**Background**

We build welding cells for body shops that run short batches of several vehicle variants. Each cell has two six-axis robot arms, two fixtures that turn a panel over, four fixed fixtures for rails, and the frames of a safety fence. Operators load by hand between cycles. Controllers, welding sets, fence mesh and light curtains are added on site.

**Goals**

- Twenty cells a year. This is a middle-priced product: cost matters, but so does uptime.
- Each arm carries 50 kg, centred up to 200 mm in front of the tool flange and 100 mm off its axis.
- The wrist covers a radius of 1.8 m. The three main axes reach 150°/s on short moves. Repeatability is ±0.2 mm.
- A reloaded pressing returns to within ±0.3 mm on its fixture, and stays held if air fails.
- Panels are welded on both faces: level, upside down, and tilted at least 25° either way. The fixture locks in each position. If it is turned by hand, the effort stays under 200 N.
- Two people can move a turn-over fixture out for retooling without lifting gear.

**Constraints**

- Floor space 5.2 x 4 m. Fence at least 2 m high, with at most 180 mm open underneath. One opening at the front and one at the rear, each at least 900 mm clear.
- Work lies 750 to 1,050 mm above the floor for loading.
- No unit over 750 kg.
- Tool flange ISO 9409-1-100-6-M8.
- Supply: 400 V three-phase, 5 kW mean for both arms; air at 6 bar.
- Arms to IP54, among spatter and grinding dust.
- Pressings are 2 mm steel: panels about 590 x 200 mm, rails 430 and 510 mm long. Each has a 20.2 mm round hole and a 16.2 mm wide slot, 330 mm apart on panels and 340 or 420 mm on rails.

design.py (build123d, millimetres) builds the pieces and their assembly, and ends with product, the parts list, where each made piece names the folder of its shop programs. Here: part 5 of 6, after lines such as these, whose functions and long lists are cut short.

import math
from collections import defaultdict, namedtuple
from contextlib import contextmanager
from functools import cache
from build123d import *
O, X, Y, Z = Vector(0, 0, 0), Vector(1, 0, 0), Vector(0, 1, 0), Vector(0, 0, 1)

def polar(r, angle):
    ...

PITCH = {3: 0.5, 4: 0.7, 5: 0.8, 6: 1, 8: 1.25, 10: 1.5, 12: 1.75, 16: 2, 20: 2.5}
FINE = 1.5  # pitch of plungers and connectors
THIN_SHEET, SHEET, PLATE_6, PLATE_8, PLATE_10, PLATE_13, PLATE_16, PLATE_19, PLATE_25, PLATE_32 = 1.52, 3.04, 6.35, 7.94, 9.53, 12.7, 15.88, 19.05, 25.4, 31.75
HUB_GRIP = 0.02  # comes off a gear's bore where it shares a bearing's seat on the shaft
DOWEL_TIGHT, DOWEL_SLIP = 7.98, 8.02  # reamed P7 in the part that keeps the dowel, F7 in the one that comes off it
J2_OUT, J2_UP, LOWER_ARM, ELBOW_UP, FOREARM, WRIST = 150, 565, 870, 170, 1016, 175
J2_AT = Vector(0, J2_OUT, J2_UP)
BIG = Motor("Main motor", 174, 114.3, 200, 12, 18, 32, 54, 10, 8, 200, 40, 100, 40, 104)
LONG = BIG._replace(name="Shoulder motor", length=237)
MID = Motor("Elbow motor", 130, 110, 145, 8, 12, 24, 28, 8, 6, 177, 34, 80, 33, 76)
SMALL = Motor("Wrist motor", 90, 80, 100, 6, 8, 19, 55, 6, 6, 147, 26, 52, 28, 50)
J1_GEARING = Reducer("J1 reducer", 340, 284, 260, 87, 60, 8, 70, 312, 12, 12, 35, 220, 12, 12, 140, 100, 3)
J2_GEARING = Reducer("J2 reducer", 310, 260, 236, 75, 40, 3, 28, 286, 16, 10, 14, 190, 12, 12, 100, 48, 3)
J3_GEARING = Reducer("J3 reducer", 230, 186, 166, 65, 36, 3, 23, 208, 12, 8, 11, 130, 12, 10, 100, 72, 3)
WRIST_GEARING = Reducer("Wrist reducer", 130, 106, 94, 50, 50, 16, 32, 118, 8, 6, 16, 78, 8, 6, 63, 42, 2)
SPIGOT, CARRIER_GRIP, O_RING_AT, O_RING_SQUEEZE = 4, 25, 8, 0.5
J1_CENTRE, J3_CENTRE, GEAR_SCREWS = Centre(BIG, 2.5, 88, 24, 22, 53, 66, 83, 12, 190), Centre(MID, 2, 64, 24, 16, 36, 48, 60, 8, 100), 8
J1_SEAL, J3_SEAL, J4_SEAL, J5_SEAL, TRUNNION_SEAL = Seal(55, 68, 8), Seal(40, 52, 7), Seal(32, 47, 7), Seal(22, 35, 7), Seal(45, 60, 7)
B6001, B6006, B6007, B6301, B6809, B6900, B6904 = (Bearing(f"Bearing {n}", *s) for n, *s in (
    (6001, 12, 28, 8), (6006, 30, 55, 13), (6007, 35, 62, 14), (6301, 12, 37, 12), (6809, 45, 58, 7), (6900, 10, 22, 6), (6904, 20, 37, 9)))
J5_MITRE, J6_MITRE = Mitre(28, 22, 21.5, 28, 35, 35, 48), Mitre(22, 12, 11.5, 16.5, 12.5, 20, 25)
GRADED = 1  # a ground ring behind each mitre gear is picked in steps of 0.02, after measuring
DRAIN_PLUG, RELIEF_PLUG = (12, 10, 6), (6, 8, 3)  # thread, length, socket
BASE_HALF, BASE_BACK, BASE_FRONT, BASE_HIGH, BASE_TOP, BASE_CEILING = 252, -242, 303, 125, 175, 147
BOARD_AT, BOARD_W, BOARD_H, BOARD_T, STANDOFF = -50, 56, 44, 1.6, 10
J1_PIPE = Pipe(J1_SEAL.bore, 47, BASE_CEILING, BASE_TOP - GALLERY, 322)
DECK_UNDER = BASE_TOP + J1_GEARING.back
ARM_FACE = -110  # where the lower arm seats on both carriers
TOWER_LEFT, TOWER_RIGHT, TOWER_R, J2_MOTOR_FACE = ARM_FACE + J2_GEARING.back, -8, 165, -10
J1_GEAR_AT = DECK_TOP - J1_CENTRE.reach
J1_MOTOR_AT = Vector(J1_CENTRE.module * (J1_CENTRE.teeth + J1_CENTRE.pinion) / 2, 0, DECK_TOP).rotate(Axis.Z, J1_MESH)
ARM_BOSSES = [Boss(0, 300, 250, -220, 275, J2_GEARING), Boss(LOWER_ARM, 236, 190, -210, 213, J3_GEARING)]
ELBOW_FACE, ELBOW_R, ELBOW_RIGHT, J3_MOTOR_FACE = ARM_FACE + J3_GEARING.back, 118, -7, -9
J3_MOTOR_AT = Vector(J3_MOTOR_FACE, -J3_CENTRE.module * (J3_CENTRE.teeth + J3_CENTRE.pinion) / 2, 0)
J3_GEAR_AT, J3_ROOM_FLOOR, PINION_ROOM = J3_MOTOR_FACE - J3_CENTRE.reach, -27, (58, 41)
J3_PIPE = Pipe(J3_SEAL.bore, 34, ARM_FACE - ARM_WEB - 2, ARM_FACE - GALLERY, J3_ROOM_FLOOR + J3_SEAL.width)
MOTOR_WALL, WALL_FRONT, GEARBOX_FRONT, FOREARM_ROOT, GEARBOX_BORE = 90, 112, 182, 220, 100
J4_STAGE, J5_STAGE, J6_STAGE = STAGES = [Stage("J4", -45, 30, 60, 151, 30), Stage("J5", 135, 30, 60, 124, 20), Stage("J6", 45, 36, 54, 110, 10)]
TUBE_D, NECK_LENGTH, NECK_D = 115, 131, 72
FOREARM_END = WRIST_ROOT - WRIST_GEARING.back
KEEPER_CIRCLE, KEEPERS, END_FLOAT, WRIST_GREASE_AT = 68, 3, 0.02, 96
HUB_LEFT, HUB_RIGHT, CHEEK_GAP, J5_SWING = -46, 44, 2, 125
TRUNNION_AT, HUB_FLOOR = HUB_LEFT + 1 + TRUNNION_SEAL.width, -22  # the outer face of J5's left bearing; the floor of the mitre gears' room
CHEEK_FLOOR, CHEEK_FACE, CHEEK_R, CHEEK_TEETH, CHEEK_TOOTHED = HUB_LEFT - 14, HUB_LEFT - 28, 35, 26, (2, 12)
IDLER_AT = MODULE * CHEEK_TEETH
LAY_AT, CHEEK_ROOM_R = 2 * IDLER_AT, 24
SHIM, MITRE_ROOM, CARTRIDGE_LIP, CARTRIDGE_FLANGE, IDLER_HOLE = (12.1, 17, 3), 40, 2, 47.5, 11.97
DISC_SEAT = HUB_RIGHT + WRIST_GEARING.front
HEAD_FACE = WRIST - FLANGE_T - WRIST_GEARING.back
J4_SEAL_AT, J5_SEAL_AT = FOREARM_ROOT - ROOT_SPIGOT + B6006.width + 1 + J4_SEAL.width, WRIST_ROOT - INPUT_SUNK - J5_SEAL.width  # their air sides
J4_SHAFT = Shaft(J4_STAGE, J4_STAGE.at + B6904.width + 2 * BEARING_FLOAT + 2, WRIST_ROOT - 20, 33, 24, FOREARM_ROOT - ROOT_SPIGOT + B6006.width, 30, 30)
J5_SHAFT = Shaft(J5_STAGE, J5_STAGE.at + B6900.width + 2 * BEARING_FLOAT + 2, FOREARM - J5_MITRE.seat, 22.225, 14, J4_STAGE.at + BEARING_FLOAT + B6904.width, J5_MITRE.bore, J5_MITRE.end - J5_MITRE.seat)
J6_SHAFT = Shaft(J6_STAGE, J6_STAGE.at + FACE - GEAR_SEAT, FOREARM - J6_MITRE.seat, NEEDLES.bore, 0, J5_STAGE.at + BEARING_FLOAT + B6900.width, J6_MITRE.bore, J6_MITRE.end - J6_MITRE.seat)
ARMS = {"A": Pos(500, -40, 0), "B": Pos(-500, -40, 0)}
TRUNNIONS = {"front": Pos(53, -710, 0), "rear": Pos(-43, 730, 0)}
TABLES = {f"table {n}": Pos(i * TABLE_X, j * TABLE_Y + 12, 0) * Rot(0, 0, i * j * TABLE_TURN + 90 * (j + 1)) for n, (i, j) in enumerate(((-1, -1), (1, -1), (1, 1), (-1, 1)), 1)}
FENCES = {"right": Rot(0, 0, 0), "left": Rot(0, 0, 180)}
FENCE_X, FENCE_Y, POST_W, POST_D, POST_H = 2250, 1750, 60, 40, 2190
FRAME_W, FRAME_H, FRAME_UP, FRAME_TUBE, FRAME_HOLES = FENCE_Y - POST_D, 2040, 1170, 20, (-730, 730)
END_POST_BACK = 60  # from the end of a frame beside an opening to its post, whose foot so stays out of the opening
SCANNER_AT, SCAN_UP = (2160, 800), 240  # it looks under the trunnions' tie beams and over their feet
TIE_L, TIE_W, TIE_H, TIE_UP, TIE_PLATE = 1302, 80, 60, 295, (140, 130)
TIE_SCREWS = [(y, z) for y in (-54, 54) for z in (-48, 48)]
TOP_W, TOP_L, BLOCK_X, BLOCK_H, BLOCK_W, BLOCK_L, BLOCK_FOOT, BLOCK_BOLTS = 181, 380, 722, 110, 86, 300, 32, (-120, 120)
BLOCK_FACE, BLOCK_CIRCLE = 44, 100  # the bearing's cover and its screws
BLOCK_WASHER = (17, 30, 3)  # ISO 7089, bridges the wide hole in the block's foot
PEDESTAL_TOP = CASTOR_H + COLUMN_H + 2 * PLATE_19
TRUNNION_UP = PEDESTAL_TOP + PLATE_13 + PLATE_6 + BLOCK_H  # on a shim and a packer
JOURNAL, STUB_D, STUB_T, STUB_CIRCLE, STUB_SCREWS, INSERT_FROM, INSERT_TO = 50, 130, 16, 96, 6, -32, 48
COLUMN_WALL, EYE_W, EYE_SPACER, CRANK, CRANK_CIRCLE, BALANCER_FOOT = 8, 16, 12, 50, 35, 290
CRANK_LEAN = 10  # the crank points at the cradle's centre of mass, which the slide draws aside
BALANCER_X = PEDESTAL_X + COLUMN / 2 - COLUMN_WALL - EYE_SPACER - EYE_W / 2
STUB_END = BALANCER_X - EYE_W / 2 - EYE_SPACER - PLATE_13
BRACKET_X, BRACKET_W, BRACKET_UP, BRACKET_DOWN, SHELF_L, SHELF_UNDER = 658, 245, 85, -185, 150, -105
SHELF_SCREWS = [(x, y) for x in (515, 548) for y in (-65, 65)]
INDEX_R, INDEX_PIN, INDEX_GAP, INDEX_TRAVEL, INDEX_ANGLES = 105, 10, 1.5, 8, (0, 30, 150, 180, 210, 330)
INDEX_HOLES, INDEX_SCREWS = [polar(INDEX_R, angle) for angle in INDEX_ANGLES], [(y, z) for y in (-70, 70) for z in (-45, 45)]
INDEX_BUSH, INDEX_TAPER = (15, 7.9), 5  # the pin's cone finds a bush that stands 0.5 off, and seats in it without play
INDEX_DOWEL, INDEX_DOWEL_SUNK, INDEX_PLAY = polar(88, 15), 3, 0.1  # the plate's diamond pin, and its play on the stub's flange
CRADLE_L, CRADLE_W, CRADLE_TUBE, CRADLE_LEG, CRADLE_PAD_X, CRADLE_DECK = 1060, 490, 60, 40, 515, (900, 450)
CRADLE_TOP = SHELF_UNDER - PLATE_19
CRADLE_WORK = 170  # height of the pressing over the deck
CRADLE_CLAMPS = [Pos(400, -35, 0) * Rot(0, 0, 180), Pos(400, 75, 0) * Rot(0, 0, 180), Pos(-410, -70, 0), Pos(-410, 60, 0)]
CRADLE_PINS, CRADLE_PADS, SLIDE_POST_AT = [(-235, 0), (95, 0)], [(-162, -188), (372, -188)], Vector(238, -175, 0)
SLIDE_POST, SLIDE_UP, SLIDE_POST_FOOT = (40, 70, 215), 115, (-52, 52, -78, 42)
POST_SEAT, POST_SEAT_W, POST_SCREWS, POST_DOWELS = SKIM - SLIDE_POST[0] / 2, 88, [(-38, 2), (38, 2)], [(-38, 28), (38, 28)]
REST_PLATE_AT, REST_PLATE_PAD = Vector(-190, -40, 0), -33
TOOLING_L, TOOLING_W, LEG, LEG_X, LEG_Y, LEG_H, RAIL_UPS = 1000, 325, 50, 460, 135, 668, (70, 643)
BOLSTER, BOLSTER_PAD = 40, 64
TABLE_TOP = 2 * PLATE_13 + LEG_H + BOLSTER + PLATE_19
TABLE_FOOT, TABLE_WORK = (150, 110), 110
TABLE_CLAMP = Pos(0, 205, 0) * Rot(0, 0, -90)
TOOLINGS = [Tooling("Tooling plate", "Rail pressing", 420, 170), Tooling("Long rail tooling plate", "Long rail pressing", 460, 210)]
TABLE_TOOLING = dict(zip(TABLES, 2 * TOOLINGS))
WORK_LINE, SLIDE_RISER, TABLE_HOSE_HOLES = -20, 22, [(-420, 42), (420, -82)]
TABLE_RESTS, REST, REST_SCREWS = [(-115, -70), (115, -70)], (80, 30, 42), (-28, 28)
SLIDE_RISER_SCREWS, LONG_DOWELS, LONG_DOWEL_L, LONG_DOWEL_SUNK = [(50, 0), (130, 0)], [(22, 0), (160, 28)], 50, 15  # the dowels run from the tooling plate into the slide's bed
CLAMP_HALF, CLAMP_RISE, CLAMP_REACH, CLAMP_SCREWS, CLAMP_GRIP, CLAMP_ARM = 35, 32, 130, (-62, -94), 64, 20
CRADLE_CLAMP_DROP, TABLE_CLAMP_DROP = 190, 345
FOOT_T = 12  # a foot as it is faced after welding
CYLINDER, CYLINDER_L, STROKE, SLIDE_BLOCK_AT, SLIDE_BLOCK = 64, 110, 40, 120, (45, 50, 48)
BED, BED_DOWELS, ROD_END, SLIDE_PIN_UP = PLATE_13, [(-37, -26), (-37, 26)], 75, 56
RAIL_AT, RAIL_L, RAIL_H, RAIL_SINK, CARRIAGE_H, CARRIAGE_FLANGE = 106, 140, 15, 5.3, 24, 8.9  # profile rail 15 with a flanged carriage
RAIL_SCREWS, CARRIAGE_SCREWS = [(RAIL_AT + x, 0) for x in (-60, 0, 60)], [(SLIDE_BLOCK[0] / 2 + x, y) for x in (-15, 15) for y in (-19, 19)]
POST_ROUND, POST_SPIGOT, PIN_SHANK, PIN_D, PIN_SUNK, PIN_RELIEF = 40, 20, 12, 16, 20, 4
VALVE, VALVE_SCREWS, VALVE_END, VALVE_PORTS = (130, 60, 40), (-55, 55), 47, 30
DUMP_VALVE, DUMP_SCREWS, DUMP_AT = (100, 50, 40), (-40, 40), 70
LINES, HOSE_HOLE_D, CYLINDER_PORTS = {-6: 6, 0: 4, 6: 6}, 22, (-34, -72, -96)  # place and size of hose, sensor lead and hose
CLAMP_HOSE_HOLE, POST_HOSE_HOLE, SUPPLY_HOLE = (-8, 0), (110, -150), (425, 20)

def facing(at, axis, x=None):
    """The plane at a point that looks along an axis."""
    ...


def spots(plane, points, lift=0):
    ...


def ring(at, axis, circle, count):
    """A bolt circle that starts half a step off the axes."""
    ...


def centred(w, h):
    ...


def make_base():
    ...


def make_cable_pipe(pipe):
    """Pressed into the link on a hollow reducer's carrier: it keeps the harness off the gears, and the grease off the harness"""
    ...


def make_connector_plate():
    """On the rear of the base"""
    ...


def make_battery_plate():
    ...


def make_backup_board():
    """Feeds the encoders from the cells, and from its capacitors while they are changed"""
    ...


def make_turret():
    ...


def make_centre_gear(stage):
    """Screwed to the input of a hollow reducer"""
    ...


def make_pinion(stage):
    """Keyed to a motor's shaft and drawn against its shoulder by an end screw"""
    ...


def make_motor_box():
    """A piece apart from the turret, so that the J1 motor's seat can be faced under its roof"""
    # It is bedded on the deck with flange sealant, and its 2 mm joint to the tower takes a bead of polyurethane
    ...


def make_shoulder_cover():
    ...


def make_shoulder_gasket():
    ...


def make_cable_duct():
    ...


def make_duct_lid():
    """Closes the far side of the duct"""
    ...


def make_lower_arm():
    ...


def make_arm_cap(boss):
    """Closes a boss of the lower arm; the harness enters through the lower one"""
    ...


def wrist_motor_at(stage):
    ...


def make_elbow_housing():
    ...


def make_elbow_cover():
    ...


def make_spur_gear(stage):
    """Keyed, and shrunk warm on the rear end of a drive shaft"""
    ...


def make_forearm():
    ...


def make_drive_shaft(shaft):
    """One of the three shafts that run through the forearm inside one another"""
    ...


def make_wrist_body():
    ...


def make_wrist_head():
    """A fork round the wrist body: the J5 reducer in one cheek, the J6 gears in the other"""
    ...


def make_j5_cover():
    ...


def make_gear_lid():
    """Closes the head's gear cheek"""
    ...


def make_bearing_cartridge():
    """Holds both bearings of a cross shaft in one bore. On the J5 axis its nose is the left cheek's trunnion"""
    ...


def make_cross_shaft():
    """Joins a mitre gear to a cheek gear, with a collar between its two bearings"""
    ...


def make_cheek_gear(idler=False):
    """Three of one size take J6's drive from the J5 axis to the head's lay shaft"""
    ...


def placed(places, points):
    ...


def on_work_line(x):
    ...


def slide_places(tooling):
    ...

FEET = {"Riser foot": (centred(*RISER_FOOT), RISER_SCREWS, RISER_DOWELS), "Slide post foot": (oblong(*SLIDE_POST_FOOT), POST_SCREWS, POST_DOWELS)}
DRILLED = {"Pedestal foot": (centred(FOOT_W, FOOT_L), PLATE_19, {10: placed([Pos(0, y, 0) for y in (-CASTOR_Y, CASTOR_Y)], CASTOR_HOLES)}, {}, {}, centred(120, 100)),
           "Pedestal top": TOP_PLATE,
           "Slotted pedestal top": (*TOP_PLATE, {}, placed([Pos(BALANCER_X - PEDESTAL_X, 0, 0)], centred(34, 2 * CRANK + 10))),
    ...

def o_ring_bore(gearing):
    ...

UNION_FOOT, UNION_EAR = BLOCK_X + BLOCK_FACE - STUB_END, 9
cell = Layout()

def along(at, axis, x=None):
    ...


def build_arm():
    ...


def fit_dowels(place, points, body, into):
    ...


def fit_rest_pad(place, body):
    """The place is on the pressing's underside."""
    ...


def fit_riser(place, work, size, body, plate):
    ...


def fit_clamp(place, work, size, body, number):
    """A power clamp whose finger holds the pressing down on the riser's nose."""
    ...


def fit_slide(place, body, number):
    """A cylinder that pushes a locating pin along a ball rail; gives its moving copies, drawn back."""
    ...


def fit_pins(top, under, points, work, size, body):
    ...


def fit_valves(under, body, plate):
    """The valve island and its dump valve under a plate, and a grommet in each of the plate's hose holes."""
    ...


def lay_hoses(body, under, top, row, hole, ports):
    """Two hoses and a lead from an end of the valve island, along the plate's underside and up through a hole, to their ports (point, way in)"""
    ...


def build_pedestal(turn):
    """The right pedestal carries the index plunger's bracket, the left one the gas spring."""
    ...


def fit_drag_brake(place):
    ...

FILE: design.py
def build_cradle():
    body, top = "cradle", TRUNNION_UP + CRADLE_TOP
    middle, deck_top, side = top - CRADLE_TUBE / 2, top + PLATE_13, (CRADLE_W - CRADLE_TUBE) / 2
    beams = [cell.put("Cradle beam", along((0, y, middle), X), body) for y in (-side, side)]
    ends = (CRADLE_L - CRADLE_TUBE) / 2
    cross = [cell.put("Cradle cross beam", along((x, 0, middle), Y), body, weld=beams) for x in (ends, -ends)]
    for beam, y in zip(beams, (-side, side)):
        for x in (-ends, ends):
            leg = cell.put("Cradle leg", Pos(x, y, top - CRADLE_TUBE - CRADLE_LEG / 2), body, -Z, weld=beam)
            cell.put("Cradle foot", Pos(x, y, top - CRADLE_TUBE - CRADLE_LEG - PLATE_6), body, -Z, weld=leg)
    deck = cell.put("Cradle deck", Pos(0, 0, top), body, weld=beams)
    for turn, beam in zip((0, 180), cross):
        cell.put("Cradle pad", Rot(0, 0, turn) * Pos(0, 0, top), body, weld=beam)
    for x, y in CRADLE_PADS:
        cell.put("Tooling pad", Pos(x, y, deck_top), body, weld=deck)
    cell.put("Rest plate", along(REST_PLATE_AT + Z * deck_top, X), body, weld=deck)
    fit_rest_pad(along(REST_PLATE_AT + Vector(PLATE_13 / 2, REST_PLATE_PAD, deck_top + CRADLE_WORK), Z, Y), body)
    stand = Pos(SLIDE_POST_AT + Z * deck_top)
    fit_dowels(stand, POST_DOWELS, body, deck)
    with cell.aside("slide post"):
        post = cell.put("Slide post", stand, body, weld=cell.put("Slide post foot", stand, body))
        cell.put("Bolster pad", stand * Pos(-30, -37, SLIDE_POST[2]), body, weld=post)
    cell.screws(8, 25, spots(Plane(stand), POST_SCREWS, FOOT_T), Z, body)
    fit_valves(top, body, deck)
    fit_pins(deck_top, top, CRADLE_PINS, CRADLE_WORK, "Cradle", body)
    for place in CRADLE_CLAMPS:
        fit_riser(Pos(0, 0, deck_top) * place, CRADLE_WORK, "Cradle", body, deck)
    post_seat = stand * along((POST_SEAT, 0, SLIDE_UP), -X)
    fit_dowels(post_seat, BED_DOWELS, body, post)
    cell.put("Post shim", post_seat, body, -X, 100)
    slide = post_seat * Pos(0, 0, SHEET)
    drawn_back = fit_slide(slide, body, 1)
    cell.step([cell.copy("Panel pressing", Pos(0, 0, deck_top), body)], Z, 300, aside=drawn_back)
    for n, place in enumerate(CRADLE_CLAMPS, 1):
        fit_clamp(Pos(0, 0, deck_top) * place, CRADLE_WORK, "Cradle", body, n)
        (x, y), = placed([place], [CLAMP_HOSE_HOLE])
        lay_hoses(body, top, top + 5, math.copysign(14, y), (x, y), [((x, y + side, deck_top + CRADLE_WORK + CLAMP_RISE - CRADLE_CLAMP_DROP), Z) for side in LINES])
    for side, port in zip(LINES, CYLINDER_PORTS):
        hole, end = Vector(*POST_HOSE_HOLE) - X * side, (slide * Pos(port, 0, BED + CYLINDER)).position
        cell.cable(LINES[side], "black rubber", [(body, (30 - side, -VALVE[1] / 2, top - VALVE_PORTS), -Y), (body, hole + Vector(0, 32, top - VALVE_PORTS), -Y), (body, hole + Z * top, Z), (body, hole + Z * deck_top, Z), (body, end, X)])
    for side, d in ((-2.2, 6), (3.2, 4)):  # the supply of air and 24 V
        axis, hole = Vector(0, side, TRUNNION_UP), Vector(*SUPPLY_HOLE) + Y * side
        cell.cable(d, "black rubber", [(body, axis + X * (STUB_END + MOTOR_WALL - WALL_FRONT), -X), (body, axis + X * (BRACKET_X - 30), -X), (body, hole + Vector(50, 0, TRUNNION_UP), -X), (body, hole + Z * (TRUNNION_UP - 50), -Z),
                                       (body, hole + Z * top, -Z), (body, hole + Vector(-20, 0, top - 20), -X), (body, (DUMP_SCREWS[1] - 8, DUMP_AT + side, top - 20), -X)])
    for turn in (180, 0):
        end, out = Pos(0, 0, TRUNNION_UP) * Rot(0, 0, turn), X.rotate(Axis.Z, turn)
        inside = Plane(end * along(X * (BRACKET_X - PLATE_19), X))
        with cell.aside("end bracket"):
            plate = cell.put("Bracket plate", inside, body)
            shelf = cell.put("Bracket shelf", end * Pos(0, 0, SHELF_UNDER), body, -out, weld=plate)
            for y in (-112, 112 - PLATE_13):
                cell.put("Bracket gusset", end * along((BRACKET_X - PLATE_19, y, SHELF_UNDER + PLATE_19), Y, -X), body, -out, weld=[plate, shelf])
            stub = cell.put("Stub shaft", inside.offset(PLATE_19), body, out)
            cell.screws(10, 35, ring(inside.origin, X, STUB_CIRCLE, STUB_SCREWS), -out, body, locked=True)
            if turn:
                fit_drag_brake(end * along(X * (BRACKET_X + STUB_T + 2.5), X))
            else:
                cell.put("Diamond pin", inside.location * along((*INDEX_DOWEL, PLATE_19 - INDEX_DOWEL_SUNK), Z, Vector(INDEX_DOWEL)), body, out, press=plate)
                with cell.aside("index plate", out):
                    disc = cell.put("Index plate", inside.offset(PLATE_19), body)
                    index, *_ = (cell.put("Index bush", along(at, X), body, out, press=disc) for at in spots(inside, INDEX_HOLES, PLATE_19 + PLATE_8))
                cell.screws(6, 25, spots(inside, INDEX_SCREWS), -out, body, locked=True)
            bearing = cell.unit([("Plummer block", "floor"), ("Plummer bearing", body)], end * Pos(BLOCK_X, 0, 0), out)[1]
            cell.joins.append([bearing, stub, "press"])  # a close fit that the insert's own set screws lock
            if turn:
                cell.put("Balancer crank", end * along(X * STUB_END, X), body, out)
                cell.screws(8, 25, ring(end.position + out * (STUB_END + PLATE_13), X, CRANK_CIRCLE, STUB_SCREWS), out, body, locked=True)
            else:
                cell.unit([("Rotary union housing", "floor"), ("Rotary union rotor", body)], end * along(X * STUB_END, X), out)
                cell.screws(6, 25, [(STUB_END + UNION_EAR, 0, TRUNNION_UP - BLOCK_CIRCLE / 2)], out)
        cell.screws(12, 35, spots(Plane(end), SHELF_SCREWS, SHELF_UNDER + PLATE_19), Z, body)
    return index


def build_trunnion():
    with cell.aside("trunnion", Y * cell.place.position.Y, 1500):
        with cell.aside("tie beam"):
            beam = cell.put("Tie beam", along(Z * TIE_UP, X))
            for out in (X, -X):
                cell.put("Tie plate", along(out * TIE_L / 2 + Z * TIE_UP, out), way=out, weld=beam)
        for turn, out in ((0, X), (180, -X)):
            with cell.aside("pedestal", out):
                build_pedestal(turn)
            cell.screws(10, 30, spots(facing(out * TIE_L / 2 + Z * TIE_UP, X), TIE_SCREWS), -out)
            cell.put("Bearing shim", Pos(out * BLOCK_X + Z * PEDESTAL_TOP))
            cell.put("Bearing packer", Pos(out * BLOCK_X + Z * (PEDESTAL_TOP + PLATE_13)))
        foot, crank, eye = Vector(-BALANCER_X, 0, BALANCER_FOOT), Z * TRUNNION_UP + Vector(-BALANCER_X, *polar(CRANK, -90 - CRANK_LEAN)), X * EYE_W / 2
        cell.unit([("Gas spring barrel", "balancer", along(O, crank - foot)), ("Gas spring rod", "balancer rod", along(crank - foot, crank - foot)),  # held short in its fitting clamp
                   ("Rod end inner ring", "floor", along(-eye, X)), ("Rod end inner ring", "cradle", along(crank - foot - eye, X))], Pos(foot), Z, 700)
        cell.step([cell.copy("Eye spacer", along(foot - eye, -X))], [-Z * 40, X * 30, -Z * 120])
        cell.screws(12, 50, [foot - eye - X * (EYE_SPACER + COLUMN_WALL)], -X, locked=True)
        cell.put("Nut M12", along(foot + eye, X), way=X, travel=40)  # through the window in the foot
        with cell.aside("cradle"):
            index = build_cradle()
        # The plummer blocks shift 2 either way on their screws, which are drawn tight with the index pin seated.
        feet = [Vector(x, y, TRUNNION_UP - BLOCK_H + BLOCK_FOOT) for x in (-BLOCK_X, BLOCK_X) for y in BLOCK_BOLTS]
        cell.step([cell.copy("Washer M16", Pos(at)) for at in feet], Z, 120)
        cell.screws(16, 80, [at + Z * BLOCK_WASHER[2] for at in feet], Z)
        cell.put("Eye spacer", along(crank + eye, X), "cradle", Y, 100)
        cell.screws(12, 40, [crank - eye], -X, "cradle", locked=True)
        lock = Vector(BRACKET_X + PLATE_8 + INDEX_GAP, INDEX_R, TRUNNION_UP)
        pin = cell.unit([("Index plunger", "floor"), ("Index pin", "index")], along(lock, X), X)
    union = Vector(STUB_END + 20, 22, TRUNNION_UP)
    cell.cable(4, "black rubber", [("floor", lock + Vector(20, 0, 9.5), Z), ("floor", lock + Vector(60, 0, 40), X), ("floor", union + Y * 25, -Y), ("floor", union, -Y)])  # the plunger's sensor
    cell.joint("index", "floor", "index", lock, X, "slide", range=[0, INDEX_TRAVEL], holds_by=pin)
    cell.joint("trunnion", "floor", "cradle", Z * TRUNNION_UP, X, after={cell.own("index"): INDEX_TRAVEL}, holds_by=[pin[1], index])
    cell.joint("balancer", "floor", "balancer", foot, X)
    cell.joint("balancer rod", "balancer", "balancer rod", foot, crank - foot, "slide")
    cell.loops.append({"between": [cell.own("balancer rod"), cell.own("cradle")], "at": cell.point(crank), "axis": cell.way(X)})


def build_table():
    under, tooling = TABLE_TOP - PLATE_19, TABLE_TOOLING[cell.name]
    with cell.aside("fixture", -cell.place.inverse().position, 1500):
        legs, pads = {}, {}
        for x, y in centred(2 * LEG_X, 2 * LEG_Y):
            foot = cell.put("Table foot", Pos(x, y, 0))
            legs[x, y] = cell.put("Table leg", Pos(x, y, PLATE_13 + LEG_H / 2), weld=foot)
        for z in RAIL_UPS:
            for y in (-LEG_Y, LEG_Y):
                cell.put("Table rail", along((0, y, PLATE_13 + z), X), way=Y * y, weld=[legs[-LEG_X, y], legs[LEG_X, y]])
            for x in (-LEG_X, LEG_X):
                cell.put("Table cross rail", along((x, 0, PLATE_13 + z), Y), way=X * x, weld=[legs[x, -LEG_Y], legs[x, LEG_Y]])
        for (x, y), leg in legs.items():
            pads[x, y] = cell.put("Bolster pad", Pos(x, y, PLATE_13 + LEG_H), weld=leg)
        rails = [cell.put("Bolster rail", along((0, y, under - BOLSTER / 2), X), weld=[pads[-LEG_X, y], pads[LEG_X, y]]) for y in (-LEG_Y, LEG_Y)]
        for x in (-LEG_X - 10, LEG_X + 10):
            cell.put("Bolster cross rail", along((x, 0, under - BOLSTER / 2), Y), weld=rails)
        plate = cell.put(tooling.plate, Pos(0, 0, under), weld=rails)
        risers = [Pos(0, 0, TABLE_TOP) * place for place in slide_places(tooling)]
        for place in risers:
            for at in LONG_DOWELS:
                cell.put("Long dowel", place * Pos(*at, -LONG_DOWEL_SUNK), travel=60, press=plate)
            cell.put("Slide riser", place)
            cell.screws(8, 25, spots(Plane(place), SLIDE_RISER_SCREWS, FOOT_T), Z)
            cell.put("Riser shim", place * Pos(0, 0, SLIDE_RISER))
        fit_valves(under, "floor", plate)
        fit_pins(TABLE_TOP, under, on_work_line(tooling.pin), TABLE_WORK, "Table", "floor")
        for x, y in TABLE_RESTS:
            cell.put("Rest shim", Pos(x, y, TABLE_TOP))
            cell.put("Rest block", Pos(x, y, TABLE_TOP + SHEET))
            cell.screws(8, 60, [(x + u, y, TABLE_TOP + SHEET + REST[2]) for u in REST_SCREWS], Z)
        fit_riser(Pos(0, 0, TABLE_TOP) * TABLE_CLAMP, TABLE_WORK, "Table", "floor", plate)
        drawn_back = {}
        for n, (riser, (x, y)) in enumerate(zip(risers, TABLE_HOSE_HOLES), 1):
            place = riser * Pos(0, 0, SLIDE_RISER + SHEET)
            drawn_back |= fit_slide(place, "floor", n)
            ports = [((place * Pos(port, CYLINDER / 2, BED + CYLINDER / 2)).position, -Plane(place).y_dir) for port in CYLINDER_PORTS]
            lay_hoses("floor", under, TABLE_TOP, math.copysign(14, y), (x, y), ports if y > 0 else ports[::-1])
        cell.step([cell.copy(tooling.pressing, Pos(0, 0, TABLE_TOP))], Z, 300, aside=drawn_back)
        fit_clamp(Pos(0, 0, TABLE_TOP) * TABLE_CLAMP, TABLE_WORK, "Table", "floor", 1)
        for side in LINES:
            port = (TABLE_CLAMP * Pos(CLAMP_HALF - 4, side, TABLE_TOP - 160)).position
            cell.cable(LINES[side], "black rubber", [("floor", (side, 14, under - VALVE[2]), -Z), ("floor", port - Y * 70, Y), ("floor", port, Y)])


def build_frame(place, way):
    """Gives both stiles, and the rails."""
    stiles = [cell.put("Fence stile", place * Pos(side * (FRAME_W - FRAME_TUBE) / 2, 0, 0), way=way) for side in (-1, 1)]
    rails = [cell.put("Fence rail", place * along(Z * level * (FRAME_H - FRAME_TUBE) / 2, X), way=way, weld=stiles) for level in (-1, 0, 1)]
    return stiles, rails


def build_fence():
    """One U and its laser scanner: three posts, two frames bolted between them, and a frame welded to each corner post, with a post of its own at the opening."""
    cell.put("Laser scanner", Pos(*SCANNER_AT, 0))
    for y in (-FENCE_Y, 0, FENCE_Y):
        with cell.aside("post", Y * y if y else X):
            foot = cell.put("Post foot", Pos(FENCE_X, y, 0))
            post = cell.put("Post", Pos(FENCE_X, y, PLATE_16 + POST_H / 2), weld=foot)
            if y:
                stiles, rails = build_frame(Pos(FENCE_X - (POST_W + FRAME_W) / 2, y, FRAME_UP), Y)
                cell.joins.append([stiles[1], post, "weld"])
                end = Pos(FENCE_X - POST_W / 2 - FRAME_W + END_POST_BACK, y + math.copysign((FRAME_TUBE + POST_W) / 2, y), 0) * Rot(0, 0, 90)
                end_foot = cell.put("Post foot", end, way=Y * y)
                end_post = cell.put("Post", end * Pos(0, 0, PLATE_16 + POST_H / 2), way=Y * y + Z * FENCE_Y, weld=[end_foot, *rails])
                cell.put("Post cap", end * Pos(0, 0, PLATE_16 + POST_H), press=end_post)
            cell.put("Post cap", Pos(FENCE_X, y, PLATE_16 + POST_H), press=post)
    for y in (-FENCE_Y, FENCE_Y):
        with cell.aside("frame", X):
            build_frame(Pos(FENCE_X, y / 2, FRAME_UP) * Rot(0, 0, 90), X)
    for y, way in ((-FENCE_Y, Y), (0, Y), (FENCE_Y, -Y)):
        head, nut = POST_D / 2 + FRAME_TUBE, POST_D / 2 + (0 if y else FRAME_TUBE)
        for at in (Vector(FENCE_X, y, FRAME_UP + z) for z in FRAME_HOLES):
            cell.put(f"Spacer sleeve {head + nut:g}", along(at - way * nut, way), way=way, travel=120)
            cell.screws(8, round(head + nut + 10), [at + way * head], way)
            cell.put("Nut M8", along(at - way * nut, -way), way=-way, travel=60)


def build_cell():
    for build, machines in ((build_arm, ARMS), (build_trunnion, TRUNNIONS), (build_table, TABLES), (build_fence, FENCES)):
        for name, place in machines.items():
            cell.begin(name, place)
            build()


def copies(piece, make, *sizes):
    shape = make(*sizes) if cell.places[piece] else None
    return [place * shape for place in cell.places[piece]]


# ======== Parts list
S235, C45, SHAFT_STEEL, GEAR_STEEL = "mild steel S235", "steel C45", "alloy steel 42CrMo4", "case-hardening steel 16MnCr5"
GREY_IRON, IRON, A356, AL_BAR, AL_SHEET = "cast iron", "ductile iron", "aluminium A356", "aluminium 6061-T6", "aluminium 5052-H32"  # the foundry delivers A356 as T6
YELLOW, CREAM, TEAL, RED, TAN, ORANGE = "#f5df00 paint", "#e9e08c paint", "#00a5a5 paint", "#d01010 paint", "#e8c59a paint", "#e07a20 paint"
FENCE_GREY, STAND_GREY, DARK, STEEL, BLACK = "#6f8080 paint", "#6c6f73 paint", "#48484a paint", "steel", "blackened steel"
MOTOR_NAMES = {BIG: "AC servo motor 4.5 kW, 22 N m, 4000 rpm, 400 V, flange 174, with absolute encoder and spring brake 35 N m",
               LONG: "AC servo motor 5.5 kW, 30 N m, 4000 rpm, 400 V, flange 174, with absolute encoder and spring brake 35 N m",
               MID: "AC servo motor 2.5 kW, 12 N m, 4000 rpm, 400 V, flange 130, with absolute encoder and spring brake 15 N m",
               SMALL: "AC servo motor 1 kW, 4 N m, 5000 rpm, 400 V, flange 90, with absolute encoder and spring brake 6 N m"}
REDUCER_NAMES = {J1_GEARING: "hollow cycloidal reducer, 35 to 1, 1960 N m, sealed, with angular-contact main bearings for a tilting moment of 8800 N m",
                 J2_GEARING: "cycloidal reducer, 131 to 1, 3100 N m, sealed, with angular-contact main bearings for a tilting moment of 7000 N m",
                 J3_GEARING: "hollow cycloidal reducer, 49 to 1, 1225 N m, sealed, with angular-contact main bearings for a tilting moment of 3400 N m",
                 WRIST_GEARING: "hollow cycloidal reducer, 50 to 1, 245 N m, sealed, with angular-contact main bearings for a tilting moment of 780 N m"}
NEEDLE_BEARING = "drawn cup needle bearing HK1210, 12 x 16 x 10, greased"
CASTOR = "swivel castor with total lock, top plate 140 x 110, 160 x 44 polyurethane on iron, 400 kg"
PLUMMER = "plummer block with self-aligning ball bearing and set screws, shaft 50, 110 high, bolts 240 apart"
GAS_SPRING = "gas spring 14/28, stroke 300, 2000 N, with two rod ends for M12"
PLUNGER = "spring index plunger M16 x 1.5, hardened pin 10 with a taper of 5 degrees, travel 8, with rest position and a sensor for the seated pin"
UNION = "rotary union for 6 bar with slip ring, 8 ways 24 V 2 A, and absolute angle encoder, thread M16 x 1.5"
RAIL = "profile rail and carriage 15, flanged, 140 long, 11.4 kN"
CRADLE_CLAMP_NAME = "pneumatic toggle power clamp actuator, size 50, 6 bar, 160 N m, self-locking, with position sensor"
TABLE_CLAMP_NAME = "pneumatic toggle power clamp actuator, size 63, 6 bar, 380 N m, self-locking, with position sensor"
AIR_CYLINDER = "block air cylinder, bore 40, stroke 40, long rod, 6 bar, with position sensor"


def made(folder, material, finish):
    return {"folder": folder, "material": material, "finish": finish}


def bought(name, material, finish, grams, **more):
    return {"bought": name, "material": material, "finish": finish, "grams": grams, **more}


def thread(d, points, run, male=False, pitch=0):
    return [{"male": male, "d": d, "pitch": pitch or PITCH[d], "from": list(Vector(p)), "to": list(Vector(p) + run)} for p in points]


def shaft_thread(motor):
    return thread(motor.end_screw, [Z * motor.reach], -Z * 2.5 * motor.end_screw)


def carrier_tapped(g):
    return thread(g.screw, ring(O, Z, g.circle, g.count), -Z * 2.4 * g.screw)


def bearing_name(bearing):
    """The wrist's grease reaches its mitre gears through the 6007."""
    return f"deep groove ball {bearing.name.lower()} C3, {'open' if bearing is B6007 else 'sealed'}, {bearing.bore} x {bearing.outside} x {bearing.width}"


def shaft_seal(seal, grams, rubber="NBR", form="A"):
    return bought(f"radial shaft seal {seal.bore} x {seal.outside} x {seal.width}, DIN 3760 {form}, {rubber}", f"rubber {rubber}", "black rubber", grams)


def graded_ring(piece, grams):
    return bought("ground shim ring {:g} x {:g} x {:g}, graded from 0.5 to 1.5 in steps of 0.02".format(*GRADED_RINGS[piece]), STEEL, STEEL, grams)


GRADED_RINGS = {"J5 mitre shim": (J5_MITRE.hub + 0.1, 42, GRADED), "J5 input shim": (J5_MITRE.bore + 0.1, J5_MITRE.hub, GRADED), "J6 mitre shim": (*SHIM[:2], GRADED),
                "Spacer shim": (B6007.outside - 6, WRIST_GEARING.spigot - 0.2, GRADED - END_FLOAT)}
PANEL_THREAD = thread(16, [O], Z * (MOTOR_WALL - WALL_FRONT), True, FINE)
PIECES = {
    "Base": made("base", GREY_IRON, "#4c4c4e paint"),
    "Cable pipe": made("cable_pipe", C45, BLACK),
    "Connector plate": made("connector_plate", S235, "#38383a paint"),
    "Battery plate": made("battery_plate", S235, "#38383a paint"),
    "Backup board": made("backup_board", "FR4", "green plastic"),
    "Turret": made("turret", IRON, YELLOW),
    "Motor box": made("motor_box", A356, YELLOW),
    "Shoulder cover": made("shoulder_cover", A356, YELLOW),
    "Cable duct": made("cable_duct", A356, YELLOW),
    "Duct lid": made("duct_lid", AL_SHEET, YELLOW),
    "Lower arm": made("lower_arm", IRON, YELLOW),
    "Elbow housing": made("elbow_housing", A356, YELLOW),
    "Elbow cover": made("elbow_cover", A356, YELLOW),
    "Forearm": made("forearm", A356, YELLOW),
    "Wrist body": made("wrist_body", IRON, YELLOW),
    "Wrist head": made("wrist_head", IRON, YELLOW),
    "J5 cover": made("j5_cover", AL_BAR, YELLOW),
    "Gear lid": made("gear_lid", AL_SHEET, YELLOW),
    "Shoulder gasket": made("shoulder_gasket", "rubber NBR", "black rubber"),
    "Shoulder cap": made("shoulder_cap", AL_SHEET, YELLOW),
    "Elbow cap": made("elbow_cap", AL_SHEET, YELLOW),
    "Centre gear": made("centre_gear", GEAR_STEEL, STEEL),
    "J1 pinion": made("j1_pinion", GEAR_STEEL, STEEL),
    "J4 pinion": made("j4_pinion", GEAR_STEEL, STEEL),
    "J4 gear": made("j4_gear", GEAR_STEEL, STEEL),
    "J4 drive shaft": made("j4_drive_shaft", SHAFT_STEEL, STEEL),
    "J5 pinion": made("j5_pinion", GEAR_STEEL, STEEL),
    "J5 gear": made("j5_gear", GEAR_STEEL, STEEL),
    "J5 drive shaft": made("j5_drive_shaft", SHAFT_STEEL, STEEL),
    "J6 pinion": made("j6_pinion", GEAR_STEEL, STEEL),
    "J6 gear": made("j6_gear", GEAR_STEEL, STEEL),
    "J6 drive shaft": made("j6_drive_shaft", SHAFT_STEEL, STEEL),
    "Cross shaft": made("cross_shaft", SHAFT_STEEL, STEEL),
    "Bearing cartridge": made("bearing_cartridge", SHAFT_STEEL, STEEL),
    "Cheek gear": made("cheek_gear", GEAR_STEEL, STEEL),
    "Idler gear": made("idler_gear", GEAR_STEEL, STEEL),
    "Idler axle": made("idler_axle", SHAFT_STEEL, STEEL),
    "Tool flange": made("tool_flange", C45, BLACK),
    "Bearing spacer": made("bearing_spacer", S235, STEEL),
    "Bearing retainer": made("bearing_retainer", S235, BLACK),
    "Stop block": made("stop_block", S235, "#38383a paint"),
    "Stop pawl": made("stop_pawl", S235, YELLOW),
    "Pawl pin": made("pawl_pin", SHAFT_STEEL, BLACK),
    "Elbow stop pin": made("elbow_stop_pin", SHAFT_STEEL, BLACK),
    "Elbow gasket": made("elbow_gasket", "foam", "black rubber"),
    "Fence rail": made("fence_rail", S235, FENCE_GREY),
    "Column": made("column", S235, STAND_GREY),
    "Post": made("post", S235, FENCE_GREY),
    "Fence stile": made("fence_stile", S235, FENCE_GREY),
    "Brace": made("brace", S235, "#a9abad paint"),
    "Tie beam": made("tie_beam", S235, DARK),
    "Cradle beam": made("cradle_beam", S235, DARK),
    "Cradle cross beam": made("cradle_cross_beam", S235, DARK),
    "Cradle leg": made("cradle_leg", S235, DARK),
    "Table leg": made("table_leg", S235, CREAM),
    "Table rail": made("table_rail", S235, CREAM),
    "Table cross rail": made("table_cross_rail", S235, CREAM),
    "Bolster rail": made("bolster_rail", S235, CREAM),
    "Bolster cross rail": made("bolster_cross_rail", S235, CREAM),
    "Post foot": made("post_foot", S235, FENCE_GREY),
    "Tie plate": made("tie_plate", S235, DARK),
    "Bearing shim": made("bearing_shim", S235, RED),
    "Bracket shelf": made("bracket_shelf", S235, CREAM),
    "Bracket gusset": made("bracket_gusset", S235, CREAM),
    "Cradle foot": made("cradle_foot", S235, STAND_GREY),
    "Tooling pad": made("tooling_pad", S235, "#8a8a8a paint"),
    "Rest plate": made("rest_plate", S235, "#d8bcbc paint"),
    "Table foot": made("table_foot", S235, CREAM),
    "Bolster pad": made("bolster_pad", S235, CREAM),
    "Riser foot": made("riser_foot", S235, TAN),
    "Slide bed": made("slide_bed", S235, CREAM),
    "Slide guide": made("slide_guide", S235, CREAM),
    "Slide end plate": made("slide_end_plate", S235, CREAM),
    "Pedestal foot": made("pedestal_foot", S235, STAND_GREY),
    "Pedestal top": made("pedestal_top", S235, STAND_GREY),
    "Slotted pedestal top": made("slotted_pedestal_top", S235, STAND_GREY),
    "Balancer crank": made("balancer_crank", S235, STAND_GREY),
    "Tie pad": made("tie_pad", S235, STAND_GREY),
    "Plunger bracket": made("plunger_bracket", S235, STAND_GREY),
    "Cradle pad": made("cradle_pad", S235, DARK),
    "Cradle deck": made("cradle_deck", S235, DARK),
    "Tooling plate": made("tooling_plate", S235, TEAL),
    "Long rail tooling plate": made("long_rail_tooling_plate", S235, TEAL),
    "Bracket plate": made("bracket_plate", S235, CREAM),
    "Index plate": made("index_plate", S235, RED),
    "Stub shaft": made("stub_shaft", C45, TEAL),
    "Brake collar": made("brake_collar", S235, STAND_GREY),
    "Cradle clamp riser": made("cradle_clamp_riser", S235, TAN),
    "Cradle pin post": made("cradle_pin_post", S235, ORANGE),
    "Table clamp riser": made("table_clamp_riser", S235, TAN),
    "Table pin post": made("table_pin_post", S235, ORANGE),
    "Clamp finger": made("clamp_finger", C45, BLACK),
    "Datum pin": made("datum_pin", SHAFT_STEEL, BLACK),
    "Locating pin": made("locating_pin", SHAFT_STEEL, BLACK),
    "Slide pin": made("slide_pin", SHAFT_STEEL, BLACK),
    "Rest block": made("rest_block", C45, "zinc steel"),
    "Slide block": made("slide_block", C45, "#f2a81d paint"),
    "Slide post": made("slide_post", S235, TAN),
    "Slide riser": made("slide_riser", S235, CREAM),
    "Elbow cable pipe": made("elbow_cable_pipe", C45, BLACK),
    "J3 centre gear": made("j3_centre_gear", GEAR_STEEL, STEEL),
    "J3 pinion": made("j3_pinion", GEAR_STEEL, STEEL),
    "Slide post foot": made("slide_post_foot", S235, TAN),
    "Rest pad": made("rest_pad", SHAFT_STEEL, BLACK),
    "Riser shim": made("riser_shim", S235, BLACK),
    "Post shim": made("post_shim", S235, BLACK),
    "Rest shim": made("rest_shim", S235, BLACK),
    "Bearing packer": made("bearing_packer", S235, YELLOW),
    "Top gusset": made("top_gusset", S235, STAND_GREY),
    "Main motor stator": bought(MOTOR_NAMES[BIG], STEEL, "black paint", 14500),
    "Main motor rotor": bought(MOTOR_NAMES[BIG], STEEL, STEEL, 6000, threads=shaft_thread(BIG)),
    "Main motor brake": bought(MOTOR_NAMES[BIG], STEEL, "zinc steel", 3500),
    "Main motor encoder": bought(MOTOR_NAMES[BIG], "PBT-GF30", "#d8261c plastic", 600),
    "Shoulder motor stator": bought(MOTOR_NAMES[LONG], STEEL, "black paint", 18000),
    "Shoulder motor rotor": bought(MOTOR_NAMES[LONG], STEEL, STEEL, 7500, threads=shaft_thread(LONG)),
    "Shoulder motor brake": bought(MOTOR_NAMES[LONG], STEEL, "zinc steel", 3500),
    "Shoulder motor encoder": bought(MOTOR_NAMES[LONG], "PBT-GF30", "#d8261c plastic", 600),
    "Elbow motor stator": bought(MOTOR_NAMES[MID], STEEL, "black paint", 8000),
    "Elbow motor rotor": bought(MOTOR_NAMES[MID], STEEL, STEEL, 3000, threads=shaft_thread(MID)),
    "Elbow motor brake": bought(MOTOR_NAMES[MID], STEEL, "zinc steel", 1600),
    "Elbow motor encoder": bought(MOTOR_NAMES[MID], "PBT-GF30", "#d8261c plastic", 450),
    "Wrist motor stator": bought(MOTOR_NAMES[SMALL], STEEL, "black paint", 3300),
    "Wrist motor rotor": bought(MOTOR_NAMES[SMALL], STEEL, STEEL, 1000, threads=shaft_thread(SMALL)),
    "Wrist motor brake": bought(MOTOR_NAMES[SMALL], STEEL, "zinc steel", 600),
    "Wrist motor encoder": bought(MOTOR_NAMES[SMALL], "PBT-GF30", "#d8261c plastic", 300),
    "J1 reducer case": bought(REDUCER_NAMES[J1_GEARING], STEEL, BLACK, 29000),
    "J1 reducer carrier": bought(REDUCER_NAMES[J1_GEARING], STEEL, BLACK, 22000, threads=carrier_tapped(J1_GEARING)),
    "J1 reducer input": bought(REDUCER_NAMES[J1_GEARING], STEEL, STEEL, 3500, threads=thread(6, ring(Z * (BASE_TOP - J1_GEAR_AT), Z, J1_CENTRE.circle, GEAR_SCREWS), Z * 12)),
    "J1 reducer O-ring": {"bought": f"ORING {o_ring_bore(J1_GEARING):g}x{J1_GEARING.cord}"},
    "J2 reducer case": bought(REDUCER_NAMES[J2_GEARING], STEEL, BLACK, 19000),
    "J2 reducer carrier": bought(REDUCER_NAMES[J2_GEARING], STEEL, BLACK, 13500, threads=carrier_tapped(J2_GEARING)),
    "J2 reducer input": bought(REDUCER_NAMES[J2_GEARING], STEEL, STEEL, 600),
    "J2 reducer O-ring": {"bought": f"ORING {o_ring_bore(J2_GEARING):g}x{J2_GEARING.cord}"},
    "J3 reducer case": bought(REDUCER_NAMES[J3_GEARING], STEEL, BLACK, 8000),
    "J3 reducer carrier": bought(REDUCER_NAMES[J3_GEARING], STEEL, BLACK, 6000, threads=carrier_tapped(J3_GEARING)),
    "J3 reducer input": bought(REDUCER_NAMES[J3_GEARING], STEEL, STEEL, 1300, threads=thread(6, ring(-Z * J3_GEARING.length, Z, J3_CENTRE.circle, GEAR_SCREWS), Z * 12)),
    "J3 reducer O-ring": {"bought": f"ORING {o_ring_bore(J3_GEARING):g}x{J3_GEARING.cord}"},
    "Wrist reducer case": bought(REDUCER_NAMES[WRIST_GEARING], STEEL, YELLOW, 1000),
    "Wrist reducer carrier": bought(REDUCER_NAMES[WRIST_GEARING], STEEL, BLACK, 2100),
    "J6 reducer carrier": bought(REDUCER_NAMES[WRIST_GEARING], STEEL, BLACK, 2100, threads=carrier_tapped(WRIST_GEARING)),
    "J4 reducer input": bought(REDUCER_NAMES[WRIST_GEARING], STEEL, STEEL, 300),
    "J5 reducer input": bought(REDUCER_NAMES[WRIST_GEARING], STEEL, STEEL, 300),
    "J6 reducer input": bought(REDUCER_NAMES[WRIST_GEARING], STEEL, STEEL, 300),
    "Wrist reducer O-ring": {"bought": f"ORING {o_ring_bore(WRIST_GEARING):g}x{WRIST_GEARING.cord}"},
    "Bearing 6904 inner ring": bought(bearing_name(B6904), STEEL, STEEL, 11),
    "Bearing 6904 outer ring": bought(bearing_name(B6904), STEEL, STEEL, 26),
    "Bearing 6006 inner ring": bought(bearing_name(B6006), STEEL, STEEL, 35),
    "Bearing 6006 outer ring": bought(bearing_name(B6006), STEEL, STEEL, 81),
    "Bearing 6007 inner ring": bought(bearing_name(B6007), STEEL, STEEL, 46),
    "Bearing 6007 outer ring": bought(bearing_name(B6007), STEEL, STEEL, 108),
    "Bearing 6301 inner ring": bought(bearing_name(B6301), STEEL, STEEL, 18),
    "Bearing 6301 outer ring": bought(bearing_name(B6301), STEEL, STEEL, 42),
    "Bearing 6809 inner ring": bought(bearing_name(B6809), STEEL, STEEL, 13),
    "Bearing 6809 outer ring": bought(bearing_name(B6809), STEEL, STEEL, 27),
    "Bearing 6001 inner ring": bought(bearing_name(B6001), STEEL, STEEL, 7),
    "Bearing 6001 outer ring": bought(bearing_name(B6001), STEEL, STEEL, 15),
    "Bearing 6900 inner ring": bought(bearing_name(B6900), STEEL, STEEL, 3),
    "Bearing 6900 outer ring": bought(bearing_name(B6900), STEEL, STEEL, 7),
    "J5 mitre gear": bought("straight mitre gear, case-hardened and lapped, bore N7, module 2, 28 teeth, 30 N m", STEEL, STEEL, 160),
    "J6 mitre gear": bought("straight mitre gear, case-hardened and lapped, bore N7, module 1.5, 22 teeth, 12 N m", STEEL, STEEL, 40),
    "Key": bought("parallel key DIN6885 A 4 x 4 x 10, steel C45", STEEL, STEEL, 1),
    "Dowel": {"bought": "hardened dowel pin 8 m6 x 20, steel, ISO 8734", "material": "hardened steel, 60 HRC", "finish": "ground steel", "grams": 7.89},
    "Long dowel": {"bought": "hardened dowel pin 8 m6 x 50, steel, ISO 8734", "material": "hardened steel, 60 HRC", "finish": "ground steel", "grams": 19.7},
    "Diamond pin": bought("diamond locating pin, hardened, shank 8 m6 x 10, head 8 g6 x 10", STEEL, STEEL, 6),
    "Needle bearing cup": bought(NEEDLE_BEARING, STEEL, STEEL, 2.5),
    "Needle bearing needles": bought(NEEDLE_BEARING, STEEL, STEEL, 2),
    "J5 mitre shim": graded_ring("J5 mitre shim", 3),
    "J5 input shim": graded_ring("J5 input shim", 4),
    "J6 mitre shim": graded_ring("J6 mitre shim", 1),
    "Spacer shim": graded_ring("Spacer shim", 5),
    "Shim ring": bought("ground spacer ring 12.1 x 17 x 3, graded to set the mesh", STEEL, STEEL, 3),
    "O-ring 64": {"bought": "ORING 64x1.5"},
    "O-ring 81": {"bought": "ORING 81x1.5"},
    "O-ring 101": {"bought": "ORING 101x1.5"},
    "O-ring 111": {"bought": "ORING 111x1.5"},
    "O-ring 115": {"bought": "ORING 115x1.5"},
    "O-ring 141": {"bought": "ORING 141x1.5"},
    "J2 cable sleeve": bought("split cable grommet 62 x 70 x 24", "rubber NBR", "black rubber", 25),
    "V-ring": bought("V-ring seal VA-70, NBR", "rubber NBR", "black rubber", 8),
    "Earth lug": bought("toothed ring terminal M6, angled, for the earth wire", "brass", "zinc steel", 2),
    "Gas spring barrel": bought(GAS_SPRING, STEEL, "black paint", 650),
    "Gas spring rod": bought(GAS_SPRING, STEEL, "chrome", 480),
    "Rod end inner ring": bought(GAS_SPRING, STEEL, STEEL, 18),
    "Eye spacer": bought("spacer sleeve 12.2 x 22 x 12", STEEL, "zinc steel", 25),
    "Nut M12": {"bought": "ISO4032 M12"},
    "Brake lining": bought("woven brake lining 12.7 x 3, cut from the roll", "phenolic", "#6b5436 plastic", 12),
    "Disc springs": bought("stack of 8 disc springs A 12.5, EN 16983, free length 8, 600 N at 6.4", "spring steel", BLACK, 4),
    "Rotary union housing": bought(UNION, "aluminium", "#7a1fb0 paint", 130),
    "Rotary union rotor": bought(UNION, STEEL, STEEL, 90, threads=PANEL_THREAD),
    "End washer M8": bought("shaft end washer 9 x 42 x 4", STEEL, BLACK, 41),
    "End washer M6": bought("shaft end washer 6.6 x 25 x 3", STEEL, BLACK, 11),
    "Wide end washer M6": bought("shaft end washer 6.6 x 30 x 3", STEEL, BLACK, 16),
    "End washer M5": bought("large washer DIN440 5.5 x 18 x 2", STEEL, "zinc steel", 4),
    "Washer M10": bought("heavy washer DIN 6340, 10.5 x 28 x 4, hardened", STEEL, BLACK, 16),
    "Washer M16": bought("plain washer ISO 7089, 17 x 30 x 3, hardened to 300 HV", STEEL, BLACK, 11),
    "Pipe seal": shaft_seal(J1_SEAL, 20),
    "Elbow pipe seal": shaft_seal(J3_SEAL, 13),
    "J4 tube seal": shaft_seal(J4_SEAL, 14),
    "J5 tube seal": shaft_seal(J5_SEAL, 9, "FKM"),
    "Trunnion seal": shaft_seal(TRUNNION_SEAL, 18, form="AS"),
    "Drain plug": bought("taper screw plug DIN906 M12x1.5, steel, hexagon socket 6", STEEL, BLACK, 7, threads=thread(DRAIN_PLUG[0], [O], -Z * DRAIN_PLUG[1], True, FINE)),
    "Relief plug": bought("grease relief plug M6, headless, hexagon socket 3, opens at 0.1 bar, precoated with sealing thread lock", STEEL, "zinc steel", 1, threads=thread(RELIEF_PLUG[0], [O], -Z * RELIEF_PLUG[1], True)),
    "Stop buffer": bought("rubber buffer 40 x 15 on a steel plate, stud M8", "rubber NR", "black rubber", 45, threads=thread(8, [O], -Z * 13, True)),
    "Elbow buffer": bought("tubular rubber buffer 28 x 44 x 54, 90 Shore A", "rubber NBR", "black rubber", 60),
    "Grease nipple": bought("grease nipple M6, DIN 71412 A, straight", STEEL, "zinc steel", 3, threads=thread(6, [O], -Z * 5.5, True)),
    "Power receptacle": bought("keyed modular connector, size 24B, crimp contacts: 6 poles 690 V 40 A, 18 poles 830 V 16 A, 12 poles 10 A, and earth", "aluminium", "aluminium", 380),
    "Encoder receptacle": bought("keyed circular flange connector, shell 40, 48 poles, 50 V 3 A", "aluminium", "aluminium", 140),
    "Tool receptacle": bought("keyed panel connector for the tool, 12 poles, 24 V 1.5 A, screw-in thread M16 x 1.5", "brass", "zinc steel", 35, threads=PANEL_THREAD),
    "Base cable clamp": bought("cable clamp DIN 3015-1, size 6, two shells with a rubber insert for thirteen cables", "PP", "black plastic", 120),
    "Arm cable clamp": bought("cable clamp DIN 3015-1, size 4, two shells with a rubber insert for nine cables", "PP", "black plastic", 55),
    "Deck grommet": bought("split sealing grommet and clamp for thirteen cables, for a hole 58 x 10", "rubber NBR", "black rubber", 25),
    "Duct grommet": bought("split cable grommet and clamp sleeve 28 x 42 x 10", "rubber NBR", "black rubber", 11),
    "Arm grommet": bought("split sealing grommet and clamp for nine cables, for a hole 42 x 10", "rubber NBR", "black rubber", 13),
    "Hose grommet": bought("split cable grommet and clamp sleeve 19 x 22 x 10", "rubber NBR", "black rubber", 1),
    "Battery box": bought("battery box with four alkaline C cells, 6 V, for the encoders", "ABS", "black plastic", 380),

    "Standoff": bought("hexagon standoff M3 x 10, male and female", "brass", "brass", 2, threads=thread(3, [O], -Z * 6, True) + thread(3, [Z * STANDOFF], -Z * 8)),
    "Spacer sleeve 60": bought("spacer sleeve 8.2 x 10 x 60", STEEL, "zinc steel", 12),
    "Spacer sleeve 80": bought("spacer sleeve 8.2 x 10 x 80", STEEL, "zinc steel", 16),
    "Post cap": bought("ribbed tube plug 60 x 40", "HDPE", "#8fa3a3 plastic", 14),
    "Laser scanner": bought("safety laser scanner on a floor stand, type 3, PL d, 275 degrees, protective field 4 m at a resolution of 50 mm, 24 V", "aluminium", YELLOW, 3500),
    "Nut M8": {"bought": "ISO4032 M8"},
    "Castor fork": bought(CASTOR, STEEL, "#2f86d0 paint", 1700),
    "Castor wheel": bought(CASTOR, "cast iron", "#55575a plastic", 1900),
    "Plummer block": bought(PLUMMER, "cast iron", "#3f7fe0 paint", 11000, threads=thread(6, [(BLOCK_FACE, 0, -BLOCK_CIRCLE / 2)], -X * 14)),
    "Plummer bearing": bought(PLUMMER, STEEL, STEEL, 1400),
    "Index plunger": bought(PLUNGER, STEEL, BLACK, 60, threads=thread(16, [Z * PLATE_10], -Z * PLATE_10, True, FINE)),
    "Index pin": bought(PLUNGER, STEEL, BLACK, 45),
    "Index bush": bought("locating bush for a tapered index pin 10, 5 degrees, hardened and ground, 15 n6 x 7.9", "hardened steel, 60 HRC", "ground steel", 7),
    "Cradle power clamp": bought(CRADLE_CLAMP_NAME, "aluminium", "#d9dadc paint", 3000),
    "Cradle clamp arm": bought(CRADLE_CLAMP_NAME, STEEL, "zinc steel", 800),
    "Table power clamp": bought(TABLE_CLAMP_NAME, "aluminium", "#d9dadc paint", 4800),
    "Table clamp arm": bought(TABLE_CLAMP_NAME, STEEL, "zinc steel", 800),
    "Shim pack": bought("shim pack 34 x 24, two holes, leaves of 0.1 to 2, 4 in all", STEEL, STEEL, 23),
    "Slide cylinder": bought(AIR_CYLINDER, "aluminium", "#6c6e72 paint", 800),
    "Piston rod": bought(AIR_CYLINDER, STEEL, "chrome", 300, threads=thread(10, [(ROD_END, 0, CYLINDER / 2)], X * 15, True)),
    "Floating joint": bought("floating joint for a piston rod, M10", STEEL, "#1830e0 paint", 150, threads=thread(10, [O], Z * 18) + thread(10, [Z * (SLIDE_BLOCK_AT - ROD_END)], Z * 15, True)),
    "Profile rail": bought(RAIL, STEEL, STEEL, 200),
    "Rail carriage": bought(RAIL, STEEL, STEEL, 180, threads=thread(5, spots(Plane.XY, CARRIAGE_SCREWS, CARRIAGE_H), -Z * CARRIAGE_FLANGE)),
    "Valve island": bought("fieldbus valve island with 5/2 solenoid valves and sensor inputs, 24 V, 6 bar", "aluminium", "aluminium", 700),
    "Dump valve": bought("two-channel monitored safety dump valve with soft start, ISO 13849 PL d, 24 V, 6 bar", "aluminium", "aluminium", 500),
    "Long rail pressing": bought("customer's long body rail, the workpiece", STEEL, TEAL, 1200, prop=True),
    "Rail pressing": bought("customer's body rail, the workpiece", STEEL, TEAL, 1000, prop=True),
    "Panel pressing": bought("customer's body panel, the workpiece", STEEL, TEAL, 1400, prop=True),
}


def bores(*seats, position=0.05, datums=(), faces=(), place=0.1):
    """The seats that locate a reducer, motor, bearing or pin: a point on the axis and the diameter. Datums and faces are points on them."""
    features = [{"at": list(at), "d": d, "size": "H7" if d <= 100 else "H8", "position": position} for at, d in seats] + [{"at": list(at), "place": place} for at in faces]
    return {"general": "ISO 2768-mK", "features": features, **({"datums": [list(at) for at in datums]} if datums else {})}


def reamed(holes):
    """The pin holes of a fixture's part, by size."""
    return bores(*(((x, y, 5), d) for d, points in holes.items() for x, y in points), position=0.04)


def tolerances():
    gearbox, wrist, root = Vector(0, FOREARM_ROOT - 5, ELBOW_UP), WRIST_GEARING, -Y * NECK_LENGTH
    stands = {"Cradle deck": "Slide post foot", **{tooling.plate: "Slide riser" for tooling in TOOLINGS}}
    return {"Turret": bores((Z * (DECK_UNDER + 10), J1_GEARING.pilot), (J2_AT + X * (TOWER_LEFT + 10), J2_GEARING.pilot), (J1_MOTOR_AT - Z * 3, BIG.pilot),
                            (J2_AT + X * (J2_MOTOR_FACE - 3), LONG.pilot), position=0.06),
            "Base": bores((Z * (BASE_TOP - 2), J1_GEARING.spigot), (Z * (J1_PIPE.shoulder - 5), J1_PIPE.d - 2)),
            "Lower arm": bores(*((Vector(ARM_FACE - 2, 0, boss.up), boss.gearing.spigot) for boss in ARM_BOSSES),
                               (Vector(J3_PIPE.shoulder - 5, 0, LOWER_ARM), J3_PIPE.d - 2), position=0.1),
            "Elbow housing": bores((X * (ELBOW_FACE + 10), J3_GEARING.pilot), (J3_MOTOR_AT - X * 3, MID.pilot), (X * (J3_ROOM_FLOOR + 3), J3_SEAL.outside), (gearbox, GEARBOX_BORE),
                                   *((wrist_motor_at(stage) + Y * 3, SMALL.pilot) for stage in STAGES), position=0.07, datums=[gearbox + Vector(0, 5, 60), gearbox + Z * GEARBOX_BORE / 2]),
            "Wrist body": bores((X * (HUB_RIGHT - 3), wrist.spigot), (X * (TRUNNION_AT + 3), B6809.outside - HUB_GRIP), (X * (TRUNNION_AT - 3), TRUNNION_SEAL.outside),
                                (Y * (5 - J5_MITRE.end), B6007.outside), datums=[root + Z * 45], faces=[Vector(0, B6007.width - J5_MITRE.end, B6007.outside / 2 - 0.5)]),
            "Bearing spacer": bores(datums=[(B6007.outside / 2 - 1.5, 0, J5_MITRE.end)], faces=[(B6007.outside / 2 - 1.5, 0, NECK_LENGTH - SPIGOT - GRADED)]),
            "Wrist head": bores((X * (DISC_SEAT - 5), wrist.pilot), (Y * (HEAD_FACE - 5), wrist.pilot),
                                *((Vector(CHEEK_FLOOR + 7, y, 0), d) for y, d in ((0, B6809.bore), (IDLER_AT, IDLER_HOLE), (LAY_AT, B6809.bore)))),
            "Forearm": bores((Y * FOREARM_ROOT, B6006.outside), (Y * (J4_SEAL_AT - 3), J4_SEAL.outside), (Y * (FOREARM_END - 10), wrist.pilot), position=0.1),
            "Bracket plate": bores((Z * 10, JOURNAL), ((*INDEX_DOWEL, 10), DOWEL_TIGHT)),
            "Index plate": reamed({STUB_D: [(0, 0)], INDEX_BUSH[0] - HUB_GRIP: INDEX_HOLES, DOWEL_SLIP: [INDEX_DOWEL]}),
            "Slide riser": reamed({DOWEL_SLIP: LONG_DOWELS}),
            "Slide post": bores(*(((POST_SEAT + 5, u, SLIDE_UP + v), DOWEL_TIGHT) for u, v in BED_DOWELS), position=0.04),
            **{piece: reamed({DOWEL_SLIP: dowels}) for piece, (*_, dowels) in FEET.items()},
            "Slide bed": reamed({DOWEL_SLIP: BED_DOWELS + LONG_DOWELS}),
            **{plate: bores(*(((x, y, 5), POST_SPIGOT) for x, y in DRILLED[plate][4][POST_SPIGOT]), position=0.2) for plate in stands},
            # Each riser and post is aligned to the pin posts on its screws; the plate's dowel holes are then reamed through it.
            "together": [[plate, foot] for plate, stand in stands.items() for foot in ("Riser foot", stand)]}


def fixtures_at(opened, *tables):
    """Clamp and slides of some tables, open or shut."""
    return {f"table {n} {joint}": opened * travel for n in tables for joint, travel in (("clamp 1", 90), ("slide 1", STROKE), ("slide 2", STROKE))}


def arms_at(first, second):
    """One pose of each arm, J1 to J6."""
    return {f"{arm} J{n}": angle for arm, pose in zip("AB", (first, second)) for n, angle in enumerate(pose, 1)}


if __name__ == "__main__":
    build_cell()
    assembly = Compound(children=[
        *copies("Base", make_base),  # Base
        *copies("Cable pipe", make_cable_pipe, J1_PIPE),  # Cable pipe
        *copies("Connector plate", make_connector_plate),  # Connector plate
        *copies("Battery plate", make_battery_plate),  # Battery plate
        *copies("Backup board", make_backup_board),  # Backup board
        *copies("Turret", make_turret),  # Turret
        *copies("Motor box", make_motor_box),  # Motor box
        *copies("Shoulder cover", make_shoulder_cover),  # Shoulder cover
        *copies("Cable duct", make_cable_duct),  # Cable duct
        *copies("Duct lid", make_duct_lid),  # Duct lid
        *copies("Lower arm", make_lower_arm),  # Lower arm
        *copies("Elbow housing", make_elbow_housing),  # Elbow housing
        *copies("Elbow cover", make_elbow_cover),  # Elbow cover
        *copies("Forearm", make_forearm),  # Forearm
        *copies("Wrist body", make_wrist_body),  # Wrist body
        *copies("Wrist head", make_wrist_head),  # Wrist head
        *copies("J5 cover", make_j5_cover),  # J5 cover
        *copies("Gear lid", make_gear_lid),  # Gear lid
        *copies("Shoulder gasket", make_shoulder_gasket),  # Shoulder gasket
        *copies("Shoulder cap", make_arm_cap, ARM_BOSSES[0]),  # Shoulder cap
        *copies("Elbow cap", make_arm_cap, ARM_BOSSES[1]),  # Elbow cap
        *copies("Centre gear", make_centre_gear, J1_CENTRE),  # Centre gear
        *copies("J1 pinion", make_pinion, J1_CENTRE),  # J1 pinion
        *copies("J4 pinion", make_pinion, J4_STAGE),  # J4 pinion
        *copies("J4 gear", make_spur_gear, J4_STAGE),  # J4 gear
        *copies("J4 drive shaft", make_drive_shaft, J4_SHAFT),  # J4 drive shaft
        *copies("J5 pinion", make_pinion, J5_STAGE),  # J5 pinion
        *copies("J5 gear", make_spur_gear, J5_STAGE),  # J5 gear
        *copies("J5 drive shaft", make_drive_shaft, J5_SHAFT),  # J5 drive shaft
        *copies("J6 pinion", make_pinion, J6_STAGE),  # J6 pinion
        *copies("J6 gear", make_spur_gear, J6_STAGE),  # J6 gear
        *copies("J6 drive shaft", make_drive_shaft, J6_SHAFT),  # J6 drive shaft
        *copies("Cross shaft", make_cross_shaft),  # Cross shaft
        *copies("Bearing cartridge", make_bearing_cartridge),  # Bearing cartridge
        *copies("Cheek gear", make_cheek_gear),  # Cheek gear
        *copies("Idler gear", make_cheek_gear, True),  # Idler gear
